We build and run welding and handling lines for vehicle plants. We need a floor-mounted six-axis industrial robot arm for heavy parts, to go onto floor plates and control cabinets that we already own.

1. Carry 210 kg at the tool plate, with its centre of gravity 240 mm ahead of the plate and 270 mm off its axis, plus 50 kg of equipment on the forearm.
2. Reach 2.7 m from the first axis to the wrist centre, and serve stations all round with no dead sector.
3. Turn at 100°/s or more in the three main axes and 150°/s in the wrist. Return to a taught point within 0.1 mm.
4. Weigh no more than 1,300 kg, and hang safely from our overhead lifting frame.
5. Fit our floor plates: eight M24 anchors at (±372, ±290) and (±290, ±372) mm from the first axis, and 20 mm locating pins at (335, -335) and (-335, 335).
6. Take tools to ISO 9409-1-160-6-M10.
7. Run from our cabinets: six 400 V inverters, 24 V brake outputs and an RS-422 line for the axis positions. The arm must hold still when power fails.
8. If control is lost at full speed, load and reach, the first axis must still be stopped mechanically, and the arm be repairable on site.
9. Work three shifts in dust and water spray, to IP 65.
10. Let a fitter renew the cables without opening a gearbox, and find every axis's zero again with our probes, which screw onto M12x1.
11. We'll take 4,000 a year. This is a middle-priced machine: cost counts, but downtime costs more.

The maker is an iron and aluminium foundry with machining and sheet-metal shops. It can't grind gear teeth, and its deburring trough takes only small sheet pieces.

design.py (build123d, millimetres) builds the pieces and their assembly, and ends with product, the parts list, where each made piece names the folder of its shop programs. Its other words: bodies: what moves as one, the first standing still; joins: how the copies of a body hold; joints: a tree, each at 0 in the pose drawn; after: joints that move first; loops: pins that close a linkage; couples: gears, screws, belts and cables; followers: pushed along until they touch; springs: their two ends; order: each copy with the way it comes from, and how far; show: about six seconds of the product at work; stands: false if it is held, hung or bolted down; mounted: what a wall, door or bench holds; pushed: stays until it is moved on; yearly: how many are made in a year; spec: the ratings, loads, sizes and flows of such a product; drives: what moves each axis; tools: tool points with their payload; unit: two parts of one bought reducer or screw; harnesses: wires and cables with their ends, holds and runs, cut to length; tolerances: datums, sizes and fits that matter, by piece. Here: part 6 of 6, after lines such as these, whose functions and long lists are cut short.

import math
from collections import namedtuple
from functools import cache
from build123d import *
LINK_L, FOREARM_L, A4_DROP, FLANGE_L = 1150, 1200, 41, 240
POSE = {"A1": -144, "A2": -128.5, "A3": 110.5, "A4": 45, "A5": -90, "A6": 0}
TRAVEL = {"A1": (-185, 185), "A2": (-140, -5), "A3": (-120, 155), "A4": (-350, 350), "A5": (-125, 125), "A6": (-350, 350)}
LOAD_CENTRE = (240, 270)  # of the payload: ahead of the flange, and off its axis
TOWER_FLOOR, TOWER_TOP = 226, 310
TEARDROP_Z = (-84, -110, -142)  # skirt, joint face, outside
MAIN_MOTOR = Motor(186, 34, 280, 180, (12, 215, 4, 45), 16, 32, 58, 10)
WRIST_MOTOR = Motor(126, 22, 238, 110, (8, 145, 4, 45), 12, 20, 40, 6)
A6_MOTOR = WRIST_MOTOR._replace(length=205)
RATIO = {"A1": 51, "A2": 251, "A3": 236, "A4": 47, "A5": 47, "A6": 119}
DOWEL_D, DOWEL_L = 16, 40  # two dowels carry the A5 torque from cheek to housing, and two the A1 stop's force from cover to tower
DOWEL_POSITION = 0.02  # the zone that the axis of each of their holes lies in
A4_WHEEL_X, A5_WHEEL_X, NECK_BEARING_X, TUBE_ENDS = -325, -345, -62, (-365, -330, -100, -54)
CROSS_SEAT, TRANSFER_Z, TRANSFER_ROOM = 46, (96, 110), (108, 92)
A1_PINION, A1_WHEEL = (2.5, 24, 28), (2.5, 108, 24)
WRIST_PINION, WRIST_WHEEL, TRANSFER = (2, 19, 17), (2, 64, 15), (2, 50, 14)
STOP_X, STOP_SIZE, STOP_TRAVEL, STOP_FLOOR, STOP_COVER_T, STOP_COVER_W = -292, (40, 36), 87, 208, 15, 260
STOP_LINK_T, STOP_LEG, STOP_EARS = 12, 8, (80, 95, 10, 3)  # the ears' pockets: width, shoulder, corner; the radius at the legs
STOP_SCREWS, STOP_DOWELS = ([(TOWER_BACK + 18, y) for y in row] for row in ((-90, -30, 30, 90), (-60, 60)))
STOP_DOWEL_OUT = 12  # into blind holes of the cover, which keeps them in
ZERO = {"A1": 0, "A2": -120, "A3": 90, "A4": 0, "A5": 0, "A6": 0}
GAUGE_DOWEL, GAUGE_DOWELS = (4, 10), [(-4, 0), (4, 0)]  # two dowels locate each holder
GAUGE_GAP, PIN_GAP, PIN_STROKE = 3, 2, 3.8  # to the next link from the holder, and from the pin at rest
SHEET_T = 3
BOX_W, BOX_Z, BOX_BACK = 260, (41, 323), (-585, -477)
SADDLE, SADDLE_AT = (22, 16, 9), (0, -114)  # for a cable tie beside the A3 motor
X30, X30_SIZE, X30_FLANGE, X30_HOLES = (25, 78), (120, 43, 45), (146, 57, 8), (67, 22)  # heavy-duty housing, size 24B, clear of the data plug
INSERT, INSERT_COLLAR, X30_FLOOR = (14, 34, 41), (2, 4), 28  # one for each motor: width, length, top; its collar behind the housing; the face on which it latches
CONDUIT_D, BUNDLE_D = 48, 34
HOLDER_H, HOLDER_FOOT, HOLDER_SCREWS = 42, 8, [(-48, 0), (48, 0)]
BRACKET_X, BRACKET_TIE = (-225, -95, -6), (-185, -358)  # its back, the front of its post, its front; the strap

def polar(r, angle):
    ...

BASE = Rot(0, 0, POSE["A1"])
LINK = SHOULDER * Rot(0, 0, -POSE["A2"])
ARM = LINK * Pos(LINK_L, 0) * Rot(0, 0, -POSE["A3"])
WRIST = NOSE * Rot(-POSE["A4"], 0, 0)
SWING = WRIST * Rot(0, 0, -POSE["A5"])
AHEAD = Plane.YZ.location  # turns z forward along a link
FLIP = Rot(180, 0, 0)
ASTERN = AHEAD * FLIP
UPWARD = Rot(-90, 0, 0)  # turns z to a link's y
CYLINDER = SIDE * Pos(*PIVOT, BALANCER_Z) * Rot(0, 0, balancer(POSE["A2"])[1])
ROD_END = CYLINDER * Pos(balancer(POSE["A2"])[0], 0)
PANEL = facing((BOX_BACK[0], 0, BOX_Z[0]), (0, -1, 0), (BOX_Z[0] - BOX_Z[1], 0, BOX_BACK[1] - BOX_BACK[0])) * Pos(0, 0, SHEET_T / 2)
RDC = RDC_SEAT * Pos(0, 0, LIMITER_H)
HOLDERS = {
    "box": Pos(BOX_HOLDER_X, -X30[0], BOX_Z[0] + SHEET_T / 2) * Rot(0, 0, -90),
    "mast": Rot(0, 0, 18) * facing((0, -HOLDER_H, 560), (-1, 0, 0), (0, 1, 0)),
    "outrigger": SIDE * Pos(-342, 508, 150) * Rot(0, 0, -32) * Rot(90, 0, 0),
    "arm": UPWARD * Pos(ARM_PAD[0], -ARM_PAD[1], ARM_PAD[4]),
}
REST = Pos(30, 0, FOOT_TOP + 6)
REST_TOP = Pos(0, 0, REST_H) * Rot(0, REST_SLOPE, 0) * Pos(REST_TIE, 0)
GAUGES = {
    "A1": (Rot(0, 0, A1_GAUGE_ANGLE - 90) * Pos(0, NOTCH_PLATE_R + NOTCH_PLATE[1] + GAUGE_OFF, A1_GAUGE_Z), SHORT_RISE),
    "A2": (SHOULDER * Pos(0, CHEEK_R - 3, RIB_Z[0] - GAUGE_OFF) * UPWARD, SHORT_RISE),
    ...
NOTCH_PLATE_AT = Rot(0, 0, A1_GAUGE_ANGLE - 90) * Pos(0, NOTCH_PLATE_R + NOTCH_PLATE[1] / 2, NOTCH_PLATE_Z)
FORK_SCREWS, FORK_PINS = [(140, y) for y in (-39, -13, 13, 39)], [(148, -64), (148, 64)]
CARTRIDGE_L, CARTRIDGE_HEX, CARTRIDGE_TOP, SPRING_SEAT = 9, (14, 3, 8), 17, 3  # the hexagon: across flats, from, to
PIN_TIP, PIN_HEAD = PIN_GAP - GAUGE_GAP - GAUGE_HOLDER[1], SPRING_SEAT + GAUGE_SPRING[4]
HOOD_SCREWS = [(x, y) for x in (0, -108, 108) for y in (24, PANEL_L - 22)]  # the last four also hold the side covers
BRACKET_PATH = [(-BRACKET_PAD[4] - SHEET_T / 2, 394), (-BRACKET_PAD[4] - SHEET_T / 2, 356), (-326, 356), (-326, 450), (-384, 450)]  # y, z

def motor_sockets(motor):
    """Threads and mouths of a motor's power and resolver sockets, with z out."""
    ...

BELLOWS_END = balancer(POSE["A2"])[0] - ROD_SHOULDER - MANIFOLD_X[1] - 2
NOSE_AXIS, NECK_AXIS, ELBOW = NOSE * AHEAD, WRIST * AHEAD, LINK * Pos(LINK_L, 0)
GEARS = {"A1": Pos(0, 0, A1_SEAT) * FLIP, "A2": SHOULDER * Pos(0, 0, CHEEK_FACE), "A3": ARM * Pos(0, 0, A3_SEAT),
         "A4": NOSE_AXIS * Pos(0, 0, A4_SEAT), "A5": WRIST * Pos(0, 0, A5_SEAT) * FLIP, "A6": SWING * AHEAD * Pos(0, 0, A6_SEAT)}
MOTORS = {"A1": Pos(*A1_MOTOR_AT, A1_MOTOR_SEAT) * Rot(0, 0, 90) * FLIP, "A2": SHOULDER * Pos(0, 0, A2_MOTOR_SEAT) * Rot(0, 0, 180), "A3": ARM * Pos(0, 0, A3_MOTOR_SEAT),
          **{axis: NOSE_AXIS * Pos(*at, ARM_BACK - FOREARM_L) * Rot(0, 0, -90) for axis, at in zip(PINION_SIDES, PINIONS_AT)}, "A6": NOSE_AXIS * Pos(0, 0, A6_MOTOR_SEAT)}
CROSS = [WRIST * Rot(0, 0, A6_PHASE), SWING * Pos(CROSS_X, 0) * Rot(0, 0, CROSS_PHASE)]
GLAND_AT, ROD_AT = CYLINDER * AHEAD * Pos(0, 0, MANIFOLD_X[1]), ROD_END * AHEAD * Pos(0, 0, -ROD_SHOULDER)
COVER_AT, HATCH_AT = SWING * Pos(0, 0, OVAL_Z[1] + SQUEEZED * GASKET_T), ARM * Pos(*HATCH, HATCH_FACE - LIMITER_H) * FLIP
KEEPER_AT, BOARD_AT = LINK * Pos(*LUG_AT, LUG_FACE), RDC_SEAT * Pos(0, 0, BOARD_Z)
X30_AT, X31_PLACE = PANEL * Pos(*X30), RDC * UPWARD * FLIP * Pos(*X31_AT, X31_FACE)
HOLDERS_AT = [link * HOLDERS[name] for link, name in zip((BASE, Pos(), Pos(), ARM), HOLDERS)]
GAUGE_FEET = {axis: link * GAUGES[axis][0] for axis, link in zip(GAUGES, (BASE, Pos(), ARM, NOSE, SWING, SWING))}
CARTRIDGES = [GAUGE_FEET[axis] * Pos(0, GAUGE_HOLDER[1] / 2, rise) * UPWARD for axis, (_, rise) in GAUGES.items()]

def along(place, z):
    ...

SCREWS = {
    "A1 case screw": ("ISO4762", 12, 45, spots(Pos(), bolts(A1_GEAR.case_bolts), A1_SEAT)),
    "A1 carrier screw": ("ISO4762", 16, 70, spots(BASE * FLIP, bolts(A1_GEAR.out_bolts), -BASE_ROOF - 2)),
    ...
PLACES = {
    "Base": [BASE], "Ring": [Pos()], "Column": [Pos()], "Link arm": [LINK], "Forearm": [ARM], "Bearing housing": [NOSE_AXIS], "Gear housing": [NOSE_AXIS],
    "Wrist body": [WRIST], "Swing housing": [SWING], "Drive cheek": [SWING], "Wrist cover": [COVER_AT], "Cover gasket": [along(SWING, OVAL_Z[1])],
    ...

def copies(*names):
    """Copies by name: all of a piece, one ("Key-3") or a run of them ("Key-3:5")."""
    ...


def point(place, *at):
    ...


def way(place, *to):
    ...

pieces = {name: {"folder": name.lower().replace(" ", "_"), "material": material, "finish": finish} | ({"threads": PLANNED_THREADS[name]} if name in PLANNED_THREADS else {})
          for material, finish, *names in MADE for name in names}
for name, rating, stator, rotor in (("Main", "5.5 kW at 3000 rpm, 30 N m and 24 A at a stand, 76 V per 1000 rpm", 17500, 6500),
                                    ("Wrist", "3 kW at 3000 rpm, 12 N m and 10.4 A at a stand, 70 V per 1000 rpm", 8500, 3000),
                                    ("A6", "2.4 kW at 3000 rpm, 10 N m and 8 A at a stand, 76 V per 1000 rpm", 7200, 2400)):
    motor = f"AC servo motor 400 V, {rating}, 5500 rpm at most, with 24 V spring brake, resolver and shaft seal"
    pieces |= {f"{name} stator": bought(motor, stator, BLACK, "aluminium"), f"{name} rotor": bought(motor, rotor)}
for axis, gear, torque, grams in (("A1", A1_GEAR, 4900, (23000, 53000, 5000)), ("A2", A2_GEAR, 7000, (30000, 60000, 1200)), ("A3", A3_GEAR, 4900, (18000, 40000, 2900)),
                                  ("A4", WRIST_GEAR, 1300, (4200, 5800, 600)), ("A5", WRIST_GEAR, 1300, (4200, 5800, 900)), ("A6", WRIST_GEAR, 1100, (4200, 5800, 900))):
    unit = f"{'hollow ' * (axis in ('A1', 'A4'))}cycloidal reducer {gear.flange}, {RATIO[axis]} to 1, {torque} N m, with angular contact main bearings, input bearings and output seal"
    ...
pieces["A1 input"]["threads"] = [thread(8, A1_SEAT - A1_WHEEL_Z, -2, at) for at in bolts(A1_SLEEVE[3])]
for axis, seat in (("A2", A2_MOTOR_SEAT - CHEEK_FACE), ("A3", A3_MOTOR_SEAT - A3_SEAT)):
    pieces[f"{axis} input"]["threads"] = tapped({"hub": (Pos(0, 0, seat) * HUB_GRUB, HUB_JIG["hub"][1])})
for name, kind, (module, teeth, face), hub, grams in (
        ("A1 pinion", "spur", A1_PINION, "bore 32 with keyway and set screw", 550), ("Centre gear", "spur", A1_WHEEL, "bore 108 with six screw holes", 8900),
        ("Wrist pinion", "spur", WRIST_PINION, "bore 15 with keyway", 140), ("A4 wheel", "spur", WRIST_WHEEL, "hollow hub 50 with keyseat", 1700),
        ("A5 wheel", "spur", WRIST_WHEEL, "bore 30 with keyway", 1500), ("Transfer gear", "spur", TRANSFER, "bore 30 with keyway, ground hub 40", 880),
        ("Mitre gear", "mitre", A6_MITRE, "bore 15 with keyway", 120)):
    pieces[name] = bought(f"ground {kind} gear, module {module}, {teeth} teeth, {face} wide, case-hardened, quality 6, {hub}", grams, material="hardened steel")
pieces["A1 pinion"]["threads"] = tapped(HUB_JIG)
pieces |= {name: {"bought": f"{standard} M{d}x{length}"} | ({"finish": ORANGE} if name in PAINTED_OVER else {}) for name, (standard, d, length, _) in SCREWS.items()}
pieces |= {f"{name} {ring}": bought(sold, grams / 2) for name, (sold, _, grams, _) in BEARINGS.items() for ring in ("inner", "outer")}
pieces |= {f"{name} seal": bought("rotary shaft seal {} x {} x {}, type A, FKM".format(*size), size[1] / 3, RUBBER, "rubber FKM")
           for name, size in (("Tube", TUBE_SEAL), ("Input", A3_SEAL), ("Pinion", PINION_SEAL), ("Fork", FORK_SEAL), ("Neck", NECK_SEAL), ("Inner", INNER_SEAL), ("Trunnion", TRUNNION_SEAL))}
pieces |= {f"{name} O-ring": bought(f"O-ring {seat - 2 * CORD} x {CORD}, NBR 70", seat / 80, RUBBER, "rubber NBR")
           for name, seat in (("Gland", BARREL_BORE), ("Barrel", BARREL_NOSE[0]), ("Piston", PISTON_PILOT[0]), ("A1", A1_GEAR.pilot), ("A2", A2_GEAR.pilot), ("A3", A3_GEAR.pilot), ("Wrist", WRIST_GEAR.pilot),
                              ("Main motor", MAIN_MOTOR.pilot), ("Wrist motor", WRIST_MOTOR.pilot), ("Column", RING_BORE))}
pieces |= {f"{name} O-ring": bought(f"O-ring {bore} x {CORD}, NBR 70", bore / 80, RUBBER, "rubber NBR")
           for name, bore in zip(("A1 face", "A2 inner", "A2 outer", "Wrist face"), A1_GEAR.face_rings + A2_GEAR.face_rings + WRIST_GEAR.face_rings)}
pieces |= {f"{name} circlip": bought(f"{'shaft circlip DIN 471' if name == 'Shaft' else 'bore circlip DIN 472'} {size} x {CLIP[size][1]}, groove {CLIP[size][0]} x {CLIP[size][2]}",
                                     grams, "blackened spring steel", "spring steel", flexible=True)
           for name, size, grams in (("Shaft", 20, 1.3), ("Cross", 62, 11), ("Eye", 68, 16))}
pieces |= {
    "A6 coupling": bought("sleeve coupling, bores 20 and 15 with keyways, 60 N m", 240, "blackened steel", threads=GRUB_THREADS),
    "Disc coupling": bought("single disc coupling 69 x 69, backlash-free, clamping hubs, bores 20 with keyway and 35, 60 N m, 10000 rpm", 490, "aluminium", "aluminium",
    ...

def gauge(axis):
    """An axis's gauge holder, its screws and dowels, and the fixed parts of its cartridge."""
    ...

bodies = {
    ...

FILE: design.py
    "second cross shaft": copies("Cross shaft-2", "Mitre gear-3", "Short key-4", "Transfer gear-2", "Key-6", "Shim-2", "Cross bearing inner-2", "End washer-2", "End screw-2"),
    "A6 input": copies("A6 input", "Stub shaft", "Mitre gear-4", "Short key-5", "Key-7", "Large shim-3"),
    "flange": copies("Tool flange", "A6 carrier", "A6 carrier screw", "Wrist face O-ring-3"),
    **{f"{axis} gauge pin": copies(f"Gauge pin-{axis[1]}", f"Gauge clip-{axis[1]}") for axis in GAUGES},
}
GAUGE_BODIES = ("base", "column", "forearm", "forearm", "swing", "swing")

PRESSED = [
    ("Cable tube-1", "Column-1"), ("Tube seal-1", "Base-1"), ("Stop sleeve-1", "Trailing stop-1"), ("Needle bearing-1", "Bearing housing-1"), ("Needle bearing-2", "Bearing housing-1"),
    ("Input seal-1", "Forearm-1"), ("Pivot pin-1", "Column-1"), ("Eye bearing outer-2", "Rod eye-1"),
    ("Pinion seal-1", "Bearing housing-1"), ("Pinion seal-2", "Bearing housing-1"), ("Tube bearing outer-1", "Bearing housing-1"), ("Tube bearing inner-1", "A5 tube-1"),
    ("A4 wheel-1", "A4 input-1"), ("A5 pinion-1", "A5 tube-1"), ("Neck bearing inner-1", "A5 pinion-1"), ("Neck bearing outer-1", "Wrist body-1"),
    ("Shaft bearing outer-1", "A5 pinion-1"), ("Shaft bearing inner-1", "A6 shaft-1"), ("A5 bevel-1", "A5 input-1"), ("Stub shaft-1", "A6 input-1"),
    *zip(copies("Wrist pinion", "Mitre gear"), copies("Pinion shaft", "Short pinion shaft", "A6 shaft", "Cross shaft", "Stub shaft")),
    ("Fork bearing outer-1", "Swing housing-1"), ("Fork seal-1", "Swing housing-1"), ("Dowel-1", "Swing housing-1"), ("Dowel-2", "Swing housing-1"),
    ("Neck seal-1", "A4 carrier-1"), ("Inner seal-1", "A5 tube-1"), ("Trunnion seal-1", "Wrist body-1"), ("Stop dowel-1", "Base-1"), ("Stop dowel-2", "Base-1"),
    *zip(copies("Spline hub"), copies("Drive shaft")), *zip(copies("Pinion bearing inner"), copies("Pinion shaft", "Short pinion shaft")),
    *zip(copies("Gauge dowel"), [f"{name}-1" for name in ("Base", "Column", "Forearm", "Gear housing", "Drive cheek", "Swing housing", "Ring") for _ in GAUGE_DOWELS]),
    *[(nut, sheet) for nuts, sheet in (("Hood nut", "Box frame-1"), ("Box nut", "Box hood-1"), ("Standoff", "Box hood-1")) for nut in copies(nuts)],  # clinched before coating
]
SPRUNG_IN = [("Cross circlip-1", "Wrist body-1"), ("Cross circlip-2", "Swing housing-1"), *zip(copies("Gauge clip"), copies("Gauge pin")),
             *[(insert, "Motor socket-1") for insert in copies("Motor insert")]]
CLAMPED = [("Bellows-1", "Gland-1"), *zip(2 * copies("Disc coupling"), copies("Wrist rotor", "Drive shaft"))]


def hinge(name, on, moves, place, sign=1):
    travel = {"range": [end - POSE[name] for end in TRAVEL[name]], "after": {other: 0 for other in TRAVEL if other != name}} if name in TRAVEL else {}
    return {"name": name, "type": "hinge", "on": on, "moves": moves, "at": point(place), "axis": way(place, 0, 0, sign), **travel}


def put(names, place, travel):
    """A step of the order: the copies come along the z of a place, from below if the travel is negative."""
    return {"put": copies(*names.split(", ")), "from": way(place, 0, 0, math.copysign(1, travel)), "travel": abs(travel)}


def place_of(copy):
    piece, _, number = copy.rpartition("-")
    return PLACES[piece][int(number) - 1]


def fit(names, travel):
    """The copies come along the first one's own z."""
    return put(names, place_of(copies(names.split(", ")[0])[0]), travel)


def screw(names):
    return fit(names, SCREWS[copies(names)[0].rpartition("-")[0]][2] + 3)


def from_the_side(names, axis, travel=None):
    """Screws or washers that are brought in toward an axis and then along it."""
    return [{"put": [copy], "path": [way(place_of(copy), 0, 0, travel or screw(copy)["travel"]), [2 * v for v in way(axis, *point(axis.inverse() * place_of(copy))[:2], 0)]]} for copy in copies(names)]


def bearing(name, number, travel):
    return fit(f"{name} bearing inner-{number}, {name} bearing outer-{number}", travel)


def group(name, first, *steps):
    return {"group": name, "steps": [{"put": copies(*first.split(", "))}, *steps]}


def reducer(axis):
    return f"{axis} case, {axis} carrier, {axis} input"


def gauge_steps(axis):
    holder, screws, dowels, cartridge, spring, cap = gauge(axis)
    return [group(f"{axis} cartridge", cartridge, fit(spring, 20), fit(f"Gauge pin-{axis[1]}", 35), put(f"Gauge clip-{axis[1]}", place_of(cartridge) * AHEAD, -10), fit(cap, 10)),
            group(f"{axis} gauge", holder, put(f"@{axis} cartridge", place_of(cartridge), 15)), fit(dowels, 10), put(f"@{axis} gauge", GAUGE_FEET[axis], 10), screw(screws)]


UP = Pos()
# Last of all the gears get their oil, the counterbalance its oil and gas, and the axes their zero; these are no steps here
order = [
    {"put": copies("Base")}, fit("Tube seal", 30), fit("Oil plug-7", 20), *gauge_steps("A1"), fit("Stop dowel", 35), fit("Stop link-1", 110), screw("Stop link screw-1:2"),
    group("A1 reducer", reducer("A1"), fit("A1 O-ring", 80), fit("A1 face O-ring", 10), fit("Centre gear", 20), screw("Centre gear screw")),
    group("turret", "Column", fit("Cable tube", -70), fit("Pivot pin", 70), fit("Oil plug-1:2", 20), fit("Taper plug-1", 20), *gauge_steps("A2"),
          fit("Cable clamp-2", 20), screw("Holder screw-3:4"), fit("Column O-ring", -15)),
    group("column", "Ring", put("@A1 reducer", UP, 140), screw("A1 case screw"), put("@turret", UP, 180), screw("Ring screw"), fit("Stop dog", -60), screw("Dog screw"),
          fit("Gauge dowel-13:14", 10), put("Notch plate", NOTCH_PLATE_AT * UPWARD, 10), screw("Notch plate screw")),
    group("trailing stop", "Trailing stop", fit("Stop sleeve", 100)), put("@trailing stop", UP, 110), put("@column", UP, 120), screw("A1 carrier screw"),
    group("stop cover", "Stop cover", fit("Stop link-2", -20), screw("Stop link screw-3:4")),
    {"put": ["@stop cover"], "path": [[0, 0, STOP_DOWEL_OUT + STOP_LINK_T + 2], way(BASE, -140, 0, 0)]}, screw("Stop cover screw"),
    group("A1 motor", "Main stator-1, Main rotor-1", fit("Main motor O-ring-1", 70), fit("A1 pinion", 50), fit("Hub screw-1", 20)), put("@A1 motor", UP, 80), screw("Main motor screw-1:4"),
    group("gland", "Gland", fit("Rod seal", -30), fit("Wiper", 15), fit("Gland O-ring", -20)),
    group("piston", "Piston", fit("Piston seal", 30), fit("Guide ring-1", -15), fit("Guide ring-2", 15)),
    group("rod", "Piston rod", fit("Piston O-ring", -45), put("@piston", ROD_AT, -45)),
    group("counterbalance", "Barrel", put("Cylinder eye", GLAND_AT, -30), fit("Barrel nut", -55), fit("Barrel O-ring", 15), put("Manifold", GLAND_AT, 45),
          bearing("Eye", 1, 70), fit("Eye circlip", 30), put("@rod", GLAND_AT, 330),
          put("@gland", GLAND_AT, 200), screw("Gland screw"), fit("Bellows", 190), put("Rod eye", GLAND_AT, 35), bearing("Eye", 2, 50), fit("Spacer", -10),
          fit("Accumulator-1", 20), fit("Accumulator-2", 20), fit("Pressure gauge", 20), fit("Fill valve", 20), fit("Oil plug-8", 20), fit("Bursting disc", 20), fit("Breather", 20)),
    group("A2 reducer", "A2 case, A2 carrier", fit("A2 O-ring", -70), fit("A2 inner O-ring, A2 outer O-ring", 10)),
    group("link", "Link arm", put("@A2 reducer", LINK, -90), screw("A2 carrier screw"), *[step for k in (1, 2) for step in (fit(f"Buffer-{k}", 10), screw(f"Buffer screw-{k}"))],
          put("@counterbalance", GLAND_AT, -180), fit("Rod pin", 125), fit("Keeper", 20), screw("Keeper screw")),
    put("@link", LINK, 320), screw("A2 case screw"), fit("Pivot cap", 30), screw("Cap screw"),
    group("A2 motor", "Main stator-2, Main rotor-2", fit("Main motor O-ring-2", 70), fit("A2 input", 70), fit("Hub screw-2", 20)), put("@A2 motor", LINK, -210), screw("Main motor screw-5:8"),
    group("A3 reducer", "A3 case, A3 carrier", fit("A3 O-ring", -70)),
    group("forearm", "Forearm", fit("Input seal", 120), put("@A3 reducer", ARM, 110), screw("A3 case screw"), fit("Taper plug-2", 30), *gauge_steps("A3"),
          *[step for k in (3, 4) for step in (fit(f"Buffer-{k}", 10), screw(f"Buffer screw-{k}"))]),
    put("@forearm", ARM, -70), screw("A3 carrier screw"), fit("Elbow cover", 110), screw("Elbow cover screw"),
    group("A3 motor", "Main stator-3, Main rotor-3", fit("Main motor O-ring-3", 70), fit("A3 input", 70), fit("Hub screw-3", 20)), put("@A3 motor", ARM, -320), screw("A3 motor screw"),
    # The wrist, built on a bench
    *[group(f"cross shaft {k}", f"Cross shaft-{k}", fit(f"Shim-{k}", 70), bearing("Cross", k, 70), fit(f"Key-{4 + k}", 10), fit(f"Short key-{2 + k}", 10), fit(f"Mitre gear-{1 + k}", 30)) for k in (1, 2)],
    group("inner shaft", "A6 shaft", fit("Small key-2", 10), fit("Mitre gear-1", 40), fit("Small shim", -380), bearing("Shaft", 1, -380)),
    group("coaxial shafts", "A5 tube", fit("Key-3", 10), fit("A5 pinion", 70), fit("Large shim-1", -320), bearing("Neck", 1, -320), put("@inner shaft", NECK_AXIS, 390),
          fit("Inner seal", 45), fit("Small key-1", 10)),
    group("A4 wheel", "A4 wheel", fit("Key-1", 10)), group("A5 bevel", "A5 bevel", fit("Large shim-2", -50), fit("Key-4", 10)),
    group("A6 bevel", "Stub shaft", fit("Large shim-3", -50), fit("Key-7", 10), fit("Short key-5", 10), fit("Mitre gear-4", 30)),
    *[group(f"{axis} reducer", reducer(axis), fit(f"Wrist O-ring-{k}", -40), fit(f"Wrist face O-ring-{k}", 10), put(gear, GEARS[axis], -50))
      for k, axis, gear in ((1, "A4", "@A4 wheel"), (2, "A5", "@A5 bevel"), (3, "A6", "@A6 bevel"))],
    group("gear housing", "Gear housing", put("@A4 reducer", NOSE_AXIS, 70), screw("Wrist case screw-1:12"), fit("Neck seal", -15), fit("Oil plug-3", 20), fit("Oil plug-4", 20), *gauge_steps("A4")),
    *[group(f"pinion {k}", shaft, bearing("Pinion", k, -125), fit(f"Shaft circlip-{k}", -100), fit(f"Short key-{k}", 10), fit(f"Wrist pinion-{k}", 30))
      for k, shaft in enumerate(("Pinion shaft", "Short pinion shaft"), 1)],
    group("bearing housing", "Bearing housing", fit("Needle bearing", 85),
          *[step for k in (1, 2) for step in (put(f"@pinion {k}", NOSE_AXIS, 130), fit(f"Bearing washer-{k}", 50), fit(f"Pinion seal-{k}", -80))]),
    group("A6 motor", "A6 stator, A6 rotor", fit("Wrist motor O-ring-3", 50), fit("A6 coupling", 40), fit("Set screw", 10)),
    group("swing", "Swing housing", fit("Fork seal", 70), put("@cross shaft 2", SWING, 115), fit("Cross circlip-2", 60), put("@A6 reducer", GEARS["A6"], 70), screw("Wrist case screw-25:36"),
          fit("Dowel", -25), fit("Oil plug-6", 40), *gauge_steps("A6")),
    group("cheek", "Drive cheek", *gauge_steps("A5")),
    group("wrist", "Wrist body", fit("Wrist buffer-1", 10), fit("Wrist buffer-2", 10), fit("Taper plug-3", 20), fit("Seal sleeve", 30),
          put("@cross shaft 1", WRIST, 80), fit("Cross circlip-1", 50), fit("Trunnion seal", 35), put("@coaxial shafts", NECK_AXIS, -250),
          put("@gear housing", NECK_AXIS, -170), *from_the_side("A4 carrier screw", NECK_AXIS), fit("Key-2", 10), fit("A5 wheel", -80), fit("Shim-3", -60), bearing("Tube", 1, -60),
          put("@bearing housing", NECK_AXIS, -100), screw("Housing screw"), put("@A6 motor", NECK_AXIS, -140), screw("Wrist motor screw-9:12")),
    put("@wrist", NOSE_AXIS, 250), *from_the_side("Wrist washer", NOSE_AXIS, 60), *from_the_side("Wrist screw", NOSE_AXIS), put("@A5 reducer", GEARS["A5"], 70), screw("Wrist case screw-13:24"),
    put("@swing", SWING, 210), bearing("Fork", 1, 60), put("@cheek", SWING, -65), fit("Cheek washer", 20), screw("A5 carrier screw"), screw("Fork screw"), fit("Oil plug-5", 20),
    fit("Transfer gear-1", 60), fit("Transfer gear-2", 60), fit("End washer", 20), screw("End screw"), fit("Cover gasket", 10), fit("Wrist cover", 10), screw("Cover screw"),
    fit("Tool flange", 20), screw("A6 carrier screw"),
    *[step for k, axis in ((1, "A4"), (2, "A5")) for step in (
        group(f"{axis} shaft", f"Drive shaft-{k}", fit(f"Spline hub-{k}", 40)),
        group(f"{axis} motor", f"Wrist stator-{k}, Wrist rotor-{k}", fit(f"Wrist motor O-ring-{k}", 50), fit(f"Disc coupling-{k}", 40), put(f"@{axis} shaft", NOSE_AXIS, 40),
              screw(f"Coupling screw-{2 * k - 1}:{2 * k}")),
        put(f"@{axis} motor", NOSE_AXIS, -970), screw(f"Wrist motor screw-{4 * k - 3}:{4 * k}"))],
    # Holders, boxes and board
    *[step for k, holder in enumerate(copies("Conduit holder", "Conduit guide"), 1) for step in (fit(holder, 20), screw(f"Holder screw-{2 * k + 3}:{2 * k + 4}"))],
    put("Conduit rest", LINK * ASTERN, 90), screw("Rest screw"),
    put("Conduit bracket", UP, -60), screw("Bracket screw"), fit("Tie saddle", 15), screw("Saddle screw"),
    group("box", "Box frame", *[{"put": [nut], "path": [way(place_of(nut), 0, 0, 3), way(BASE * PANEL, x or BOX_W, 0, 0)]} for nut, (x, _) in zip(copies("Hood nut"), HOOD_SCREWS)],
          fit("Cable clamp-1", 20), *from_the_side("Holder screw-1:2", HOLDERS_AT[0]), fit("Holder nut", 15)),

    put("@box", BASE * ASTERN, 40), fit("Frame screw", 240),
    *[fit(f"{name}-{k}", travel) for k, travel in ((1, 240), (2, 20)) for name in ("Toothed washer", "Earth post", "Earth screw")],
    group("board", "Converter board", fit("Resolver socket", 10)), group("board box", "Board box", fit("Data socket", 15)),
    group("hood", "Box hood", fit("Standoff", -15), fit("Box nut", 4), put("@board", BASE * RDC, 20), screw("Board screw"), fit("Resolver nut", 12), fit("Box gasket", 40),
          fit("Box spacer", 10), put("@board box", BASE * RDC, 40), screw("Board box screw")),
    put("@hood", BASE * PANEL, 20), screw("Hood screw"),
    {"put": copies("Motor socket"), "path": [way(BASE * PANEL, 0, 0, -X30_SIZE[2] - 2), way(BASE * PANEL, BOX_W, 0, 0)]}, screw("Socket screw"),
    *[{"put": [insert], "path": [way(BASE * PANEL, 0, 0, -INSERT[2] - X30_FLANGE[2] - 2), way(BASE * PANEL, BOX_W, 0, 0)]} for insert in copies("Motor insert")],
    put("Left box cover", BASE * PANEL * AHEAD, -40), put("Right box cover", BASE * PANEL * AHEAD, 40), screw("Box cover screw"), fit("Cable tray", -10), screw("Tray screw"),
    fit("Hatch gasket", 10), fit("Hatch spacer", 10), group("hatch", "Hatch", fit("Grommet", 15)), put("@hatch", HATCH_AT, 20), screw("Hatch screw"),
]

WORK_CYCLE = [((-124, -58, 85, 0, 63, 0), 1.6), ((-124, -93, 80, 0, 103, 0), 0.8), ((46, -93, 80, 0, 103, 180), 1.8), ((46, -53, 75, 0, 68, 180), 0.8), (POSE.values(), 2)]
ENDLESS = {"range": [-100000, 100000]}  # these gears turn without end

# Supplies, all from the control cabinet, whose stop circuit cuts the drives and lets the spring brakes close:
#   six servo inverters, 400 V three-phase, each limited to the current of its axis's rated torque (56 A peak for A1 to A3, 20 A for the wrist): one insert of the motor socket and three single cores each;
#   six brake outputs, 24 V 1.2 A: two more cores from each insert;
#   24 V 0.3 A through the data socket to the converter board, fused there. It has an exciter and a tracking converter for each resolver, and reads the winding's thermistor, over a resolver cable.
# Earth goes to each motor in a sixth core, and by 10 mm2 to a post in the base; a second post outside takes the cell's bonding strap.
# The braid over the motor cores is of tinned copper and is their screen; it ends on the inserts' earth contacts and in the plugs' shells.
DATA_NETS = ("+24V", "GND", "TX+", "TX-", "RX+", "RX-")
CORE_COLOURS = ("white", "brown", "green", "yellow", "grey", "pink", "blue", "red")  # DIN 47100
FEEDS = dict(zip(POSE, zip(copies("Main stator", "Wrist stator", "A6 stator"), (*[MAIN_MOTOR] * 3, *[WRIST_MOTOR] * 2, A6_MOTOR))))
DOWN_THE_PANEL = way(BASE * PANEL, 0, -1, 0)
# Amps at the axis's rated torque, with 1.26 N m per A (1.16 in A4 and A5) and 10 to 15% lost in the gears; section of phases and earth
MOTOR_CORES = {"A1": (17.3, 6), "A2": (21.8, 10), "A3": (18.3, 10), "A4": (8.4, 2.5), "A5": (8.4, 2.5), "A6": (7.1, 1.5)}


def resolver_nets(axis):
    return [*[f"{name}_{axis}" for name in ("EXC+", "EXC-", "SIN+", "SIN-", "COS+", "COS-", "TEMP")], "GND"]


def end(copy, by, place, **more):
    return {"on": copy, "by": by, "at": point(place), "out": way(place), "row": way(place, 0, 1, 0), **more}


def hold(place, at, to, **more):
    return {"at": point(place, *at), "along": way(place, *to), **more}


def led(place, *points):
    return [point(place, *at) for at in points]


def axis_ends(axis):
    stator, motor = FEEDS[axis]
    angled = {"exit": way(ARM, 1, 0, 0)} if motor is WRIST_MOTOR else {}
    (size, power), (_, resolver) = motor_sockets(motor)
    socket, insert = f"Resolver socket-{axis[1]}", f"Motor insert-{axis[1]}"
    return {f"{axis} insert": end("Motor socket-1", "heavy-duty 6", along(place_of(insert), -X30_FLANGE[2] - INSERT_COLLAR[1]) * FLIP, drawn=insert, keyed="numbered inserts", amps=40),
            f"{axis} channel": end(socket, "M12 8", along(place_of(socket), 10) * Rot(0, 0, 90), keyed="numbered sleeves", exit=DOWN_THE_PANEL),
            f"{axis} motor": end(stator, f"M{size} 6", MOTORS[axis] * power, keyed="length of the branch", **angled),
            f"{axis} resolver": end(stator, "M23 12", MOTORS[axis] * resolver, keyed="length of the branch", **angled)}


def motor_wires(axis):
    amps, mm2 = MOTOR_CORES[axis]
    cores = [(f"U_{axis}", mm2, "brown", amps), (f"V_{axis}", mm2, "black", amps), ("PE", mm2, "green-yellow", 0),
             (f"BRAKE+_{axis}", 1, "white", 1.2), (f"BRAKE-_{axis}", 1, "blue", 1.2), (f"W_{axis}", mm2, "grey", amps)]
    return [[net, f"{axis} insert.{pin}", f"{axis} motor.{pin}", f"{size} mm2 {colour} flex 600 V", load] for pin, (net, size, colour, load) in enumerate(cores, 1)]


def resolver_cable(axis):
    return {"kind": "8x0.08 twisted pair screened torsion robot cable", "d": 4.6, "from": f"{axis} channel", "to": f"{axis} resolver",
            "cores": [[net, str(pin), str(pin), colour, 0.05] for pin, (net, colour) in enumerate(zip(resolver_nets(axis), CORE_COLOURS), 1)]}


def sleeved(*via):
    return {"via": list(via), "cover": "braid"}


A1_LOOP = [(250, -145, 62), (245, -100, 54), (240, -55, 50), (235, -10, 50), (225, 35, 50), (205, 80, 50), (160, 125, 56), (85, 160, 95)]  # radius, angle, height
harnesses = [
    {"name": "Cable set", "after": "Socket screw-1",
     "ends": {name: plug for axis in FEEDS for name, plug in axis_ends(axis).items()},
     "holds": {name: hold(place, (0, 0, HOLDER_H), (0, 1, 0), by=copy) for name, place, copy in zip(HOLDERS, HOLDERS_AT, copies("Cable clamp", "Conduit holder"))} | {
         "fan in the box": hold(HOLDERS_AT[0], (0, -24, HOLDER_H), (0, 1, 0)),
         "fan on the column": hold(HOLDERS["mast"], (0, 32, HOLDER_H), (0, 1, 0)),
         "strap": hold(UP, (*BRACKET_TIE, BRACKET_PATH[-1][1] + (SHEET_T + CONDUIT_D) / 2), (1, 0, 0), tie="Conduit bracket-1"),
         "foot": hold(LINK * REST * REST_TOP, (0, 0, (SHEET_T + CONDUIT_D) / 2), (1, 0, 0), tie="Conduit rest-1"),
         "fan on the arm": hold(HOLDERS_AT[3], (0, 45, HOLDER_H), (0, 1, 0)),
         "saddle": hold(PLACES["Tie saddle"][0], (7, 0, SADDLE[2] + 11), (-1, 0, 0), tie="Tie saddle-1"),
         "fan at the back": hold(ARM, (-130, 90, -150), (-0.8, -0.6, 0)),
         "grommet": hold(PLACES["Grommet"][0], (0, 0, 2), (0, 0, -1), by="Grommet-1", after="@hatch")},
     "runs": [
         *[sleeved(f"{axis} insert", length, "fan in the box") for axis, length in zip(FEEDS, (143, 135, 131, 131, 135, 143))],
         *[[f"{axis} channel", length, "fan in the box"] for axis, length in zip(FEEDS, (220, 210, 200, 195, 195, 200))],
         ["fan in the box", 24, "box"],
         # The turn on the tray hardly winds, so A1's 185 degrees each way twist the 0.46 m that stand in the axis, by 400 degrees a metre at most:
         # hence loose single cores, of which the thickest bears 600, and thin resolver cables, which bear 435
         sleeved("box", 1900, *led(BASE, (-310, -40, 72), *[(*polar(r, angle), z) for r, angle, z in A1_LOOP], (0, 0, 200), (0, 0, 420)), "mast"),
         ["mast", 32, "fan on the column"],
         sleeved("fan on the column", 640, *led(UP, (8, 70, 662), (36, 270, 640), (-40, 385, 630)), "A1 motor"),
         ["fan on the column", 600, *led(UP, (0, 70, 648), (10, 270, 615), (-85, 360, 612), (-160, 310, 628)), "A1 resolver"],
         sleeved("fan on the column", 415, *led(UP, (24, 70, 664), (70, 240, 658)), "A2 motor"),
         ["fan on the column", 435, *led(UP, (20, 70, 682), (70, 240, 697)), "A2 resolver"],
         {"via": ["fan on the column", 690, *led(UP, (-35, -18, 680), (-130, -46, 712), (-250, -42, 640), (-335, -50, 520)), "outrigger",
                  336, *led(UP, (-355, -260, 475), (-290, -342, 479)), "strap",
                  770, *led(UP, (30, -362, 470), (220, -360, 490), (330, -330, 600)), "foot",
                  # It slides through the guide in the link's head. All the slack that A3's travel needs stands in the arch over the elbow
                  1730, *led(LINK, (300, -10, 245), (800, 0, 280), (1039, 0, 291)), *led(ARM, (-30, 40, 315), (0, 170, 330), (100, 240, 275), (186, 230, 150)), "arm"],
          "cover": "conduit 36"},
         ["arm", 45, "fan on the arm"],
         sleeved("fan on the arm", 420, *led(ARM, (228, 185, -190), (268, 90, -300)), "A3 motor"),
         ["fan on the arm", 435, *led(ARM, (222, 175, -180), (262, 40, -290)), "A3 resolver"],
         sleeved("fan on the arm", 305, *led(ARM, (180, 180, -160), (90, 128, -160)), "saddle", 150, "fan at the back"),
         sleeved("fan at the back", 260, "A4 motor"), ["fan at the back", 270, "A4 resolver"], sleeved("fan at the back", 330, "A5 motor"), ["fan at the back", 365, "A5 resolver"],
         sleeved("fan on the arm", 475, *led(ARM, (250, 165, -185), (355, 20, -225)), "grommet"),
         sleeved("grommet", 180, *led(ARM, (410, -35, -35)), "A6 motor"), ["grommet", 180, *led(ARM, (412, -50, -35)), "A6 resolver"]],
     "wires": [wire for axis in FEEDS for wire in motor_wires(axis)],
     "cables": [resolver_cable(axis) for axis in FEEDS]},
    {"name": "Data lead", "after": "Data socket-1",
     "ends": {"socket": end("Data socket-1", "lead", along(PLACES["Data socket"][0], -9) * FLIP * Rot(0, 0, 90), pitch=1.8), "board": {"board": "Converter board-1", "ref": "J1"}},
     "runs": [{"via": ["socket", 120, *led(BASE * BOARD_AT, (-62, -5, 32), (-45, -5, 36)), "board"], "cover": "twisted"}],
     "wires": [[net, f"socket.{pin}", f"board.{pin}", f"AWG24 {colour}", 0.3 if pin < 3 else 0.05] for pin, (net, colour) in enumerate(zip(DATA_NETS, CORE_COLOURS), 1)]},
    {"name": "Earth lead", "after": "Socket screw-1",
     "ends": {"socket": end("Motor socket-1", "lead", BASE * X30_AT * Pos(-55, 0, -X30_FLANGE[2]) * FLIP),
              "base": end("Earth screw-1", "ring M8", PLACES["Earth screw"][0]) | {"out": [0, 0, -1], "row": way(PLACES["Earth screw"][0])}},
     "runs": [["socket", 230, "base"]],
     "wires": [["PE", "socket.1", "base.1", "10 mm2 green-yellow flex"]]},
]


def dowel_holes(places, z):
    """Pairs of dowels that share a load are both round, so their holes are held close."""
    return {"features": [{"at": [*at, z], "size": "H7", "position": DOWEL_POSITION} for at in places]}


product = {
    "name": "Six-axis industrial robot, 210 kg, 2.7 m",
    "yearly": 4000,
    "pieces": pieces,
    "bodies": bodies,
    "tolerances": {"Swing housing": dowel_holes(FORK_PINS, TEARDROP_Z[1] + DOWEL_L / 4), "Drive cheek": dowel_holes(FORK_PINS, TEARDROP_Z[1] - DOWEL_L / 8),
                   "Base": dowel_holes(STOP_DOWELS, TOWER_TOP - DOWEL_L / 4), "Stop cover": dowel_holes(STOP_DOWELS, STOP_DOWEL_OUT / 2)},
    "joins": [*[[*pair, "press"] for pair in PRESSED], *[[*pair, "snap"] for pair in SPRUNG_IN], *[[*pair, "clamp"] for pair in CLAMPED],
              ["Seal sleeve-1", "Wrist body-1", "glue"], ["Fork bearing inner-1", "Wrist body-1", "glue"],
              *[[socket, "Converter board-1", "solder"] for socket in copies("Resolver socket")]],
    "joints": [
        hinge("A1", "base", "column", GEARS["A1"]),
        hinge("A2", "column", "link", GEARS["A2"], -1),
        hinge("A3", "link", "forearm", GEARS["A3"], -1),
        hinge("A4", "forearm", "wrist", GEARS["A4"], -1),
        hinge("A5", "wrist", "swing", GEARS["A5"]),
        hinge("A6", "swing", "flange", GEARS["A6"], -1),
        hinge("A1 input", "column", "A1 input", GEARS["A1"]),
        hinge("A1 rotor", "column", "A1 rotor", MOTORS["A1"]),
        hinge("A2 rotor", "column", "A2 rotor", MOTORS["A2"], -1),
        hinge("A3 rotor", "forearm", "A3 rotor", MOTORS["A3"]),
        hinge("A4 input", "forearm", "A4 input", GEARS["A4"], -1),
        hinge("A4 rotor", "forearm", "A4 rotor", MOTORS["A4"], -1),
        hinge("A5 input", "wrist", "A5 input", GEARS["A5"]),
        hinge("A5 tube", "wrist", "A5 tube", along(NECK_AXIS, NECK_BEARING_X), -1),
        hinge("A5 wheel", "forearm", "A5 wheel", along(NECK_AXIS, A5_WHEEL_X), -1) | ENDLESS,
        hinge("A5 rotor", "forearm", "A5 rotor", MOTORS["A5"], -1),
        hinge("A6 input", "swing", "A6 input", GEARS["A6"], -1),
        hinge("second cross shaft", "swing", "second cross shaft", along(CROSS[1], CROSS_SEAT)),
        hinge("transfer gear", "swing", "transfer gear", along(CROSS[0], TRANSFER_Z[0])),
        hinge("first cross shaft", "wrist", "first cross shaft", along(CROSS[0], CROSS_SEAT)) | ENDLESS,
        hinge("A6 rotor", "wrist", "A6 rotor", MOTORS["A6"], -1),  # it runs in its stator on the forearm and in the A5 pinion, on the same line
        hinge("balancer pivot", "column", "cylinder", CYLINDER) | {"range": [-4, 26]},
        # Gas pressure pulls this slide shut with 29 to 37 kN, as a spring would
        {"name": "balancer stroke", "type": "slide", "on": "cylinder", "moves": "rod", "at": point(GLAND_AT), "axis": way(GLAND_AT), "range": [-48, 190]},
        # The dog pushes this stop to the end of its track at each end of A1
        {"name": "trailing stop", "type": "slide", "on": "base", "moves": "trailing stop", "at": point(PLACES["Trailing stop"][0]), "axis": way(BASE, 0, 1, 0), "range": [-STOP_TRAVEL, STOP_TRAVEL]},
        *[{"name": f"{axis} gauge pin", "type": "slide", "on": on, "moves": f"{axis} gauge pin", "at": point(place), "axis": way(place, 0, 0, -1), "range": [0, PIN_STROKE],
           "after": dict.fromkeys(POSE, 0) | {axis: ZERO[axis] - POSE[axis]}} for axis, on, place in zip(GAUGES, GAUGE_BODIES, CARTRIDGES)],
    ],
    "followers": [{"joint": "trailing stop", "between": ["Stop sleeve-1", "Stop dog-1"], "pushed": True}],
    "springs": [*[{"copy": f"Gauge spring-{axis[1]}", "from": [on, point(place, 0, 0, SPRING_SEAT)], "to": [f"{axis} gauge pin", point(place, 0, 0, PIN_HEAD)]}
                  for axis, on, place in zip(GAUGES, GAUGE_BODIES, CARTRIDGES)],
                # The bellows only stretches between its two cuffs, with no force that counts
                {"copy": "Bellows-1", "from": ["cylinder", point(GLAND_AT, 0, 0, 2)], "to": ["rod", point(GLAND_AT, 0, 0, BELLOWS_END)]}],
    "loops": [{"between": ["rod", "link"], "at": point(ROD_END), "axis": way(ROD_END)},
              {"between": ["A5 wheel", "A5 tube"], "at": point(PLACES["Key"][1], 0, 0, 3), "axis": way(NECK_AXIS)},
              {"between": ["first cross shaft", "transfer gear"], "at": point(PLACES["Key"][4], 0, 0, 3), "axis": way(WRIST)}],
    "couples": [
        {"follows": "A1 input", "drive": "A1", "ratio": RATIO["A1"], "between": ["A1 input-1", "A1 carrier-1"], "unit": True},
        {"follows": "A1 rotor", "drive": "A1 input", "ratio": -A1_WHEEL[1] / A1_PINION[1], "between": ["A1 pinion-1", "Centre gear-1"]},
        *[{"follows": f"{axis} {part}", "drive": axis, "ratio": -RATIO[axis], "between": [f"{axis} input-1", f"{axis} carrier-1"], "unit": True}
          for axis, part in (("A2", "rotor"), ("A3", "rotor"), ("A4", "input"), ("A5", "input"), ("A6", "input"))],
        {"follows": "A4 rotor", "drive": "A4 input", "ratio": -WRIST_WHEEL[1] / WRIST_PINION[1], "between": ["Wrist pinion-1", "A4 wheel-1"]},
        {"follows": "A5 tube", "drive": "A5 input", "ratio": -1, "between": ["A5 pinion-1", "A5 bevel-1"]},
        {"follows": "A5 rotor", "drive": "A5 wheel", "ratio": -WRIST_WHEEL[1] / WRIST_PINION[1], "between": ["Wrist pinion-2", "A5 wheel-1"]},
        {"follows": "second cross shaft", "drive": "A6 input", "ratio": 1, "between": ["Mitre gear-3", "Mitre gear-4"]},
        {"follows": "transfer gear", "drive": "second cross shaft", "ratio": -1, "between": ["Transfer gear-1", "Transfer gear-2"]},
        {"follows": "A6 rotor", "drive": "first cross shaft", "ratio": -1, "between": ["Mitre gear-1", "Mitre gear-2"]},
    ],
    "drives": [
        {"joint": "A1", "by": ["Main stator-1", "Main rotor-1"], "rated": 4400, "peak": 11000, "speed": 123, "brake": True},
        {"joint": "A2", "by": ["Main stator-2", "Main rotor-2"], "rated": 6200, "peak": 13500, "speed": 115, "brake": True},  # with the counterbalance, full load asks 4800 N m at most
        {"joint": "A3", "by": ["Main stator-3", "Main rotor-3"], "rated": 4900, "peak": 12000, "speed": 112, "brake": True},
        {"joint": "A4", "by": ["Wrist stator-1", "Wrist rotor-1"], "rated": 1300, "peak": 3000, "speed": 179, "brake": True},
        {"joint": "A5", "by": ["Wrist stator-2", "Wrist rotor-2"], "rated": 1300, "peak": 3000, "speed": 172, "brake": True, "with": "A4"},
        {"joint": "A6", "by": ["A6 stator-1", "A6 rotor-1"], "rated": 900, "peak": 2200, "speed": 219, "brake": True, "with": "A4"},  # and with A5
    ],
    "tools": [{"on": "Tool flange-1", "at": point(SWING, FLANGE_L, 0, 0), "payload_kg": 210}],
    "harnesses": harnesses,
    "order": order,
    "show": [{"move": {axis: angle - POSE[axis] for axis, angle in zip(POSE, angles)}, "seconds": seconds} for angles, seconds in WORK_CYCLE],
    "stands": False,
    "mounted": ["Base-1"],
    "spec": {"grams": 1100000, "volts": 400, "ip": 65, "mates": [["Tool flange-1", "PCD 160"]],
             "loads": [{"on": "Tool flange-1", "newtons": 2060, "at": point(SWING, FLANGE_L + LOAD_CENTRE[0], LOAD_CENTRE[1], 0)}, {"on": "Forearm-1", "newtons": 490}, {"in": "Barrel-1", "bar": 274}]},
}
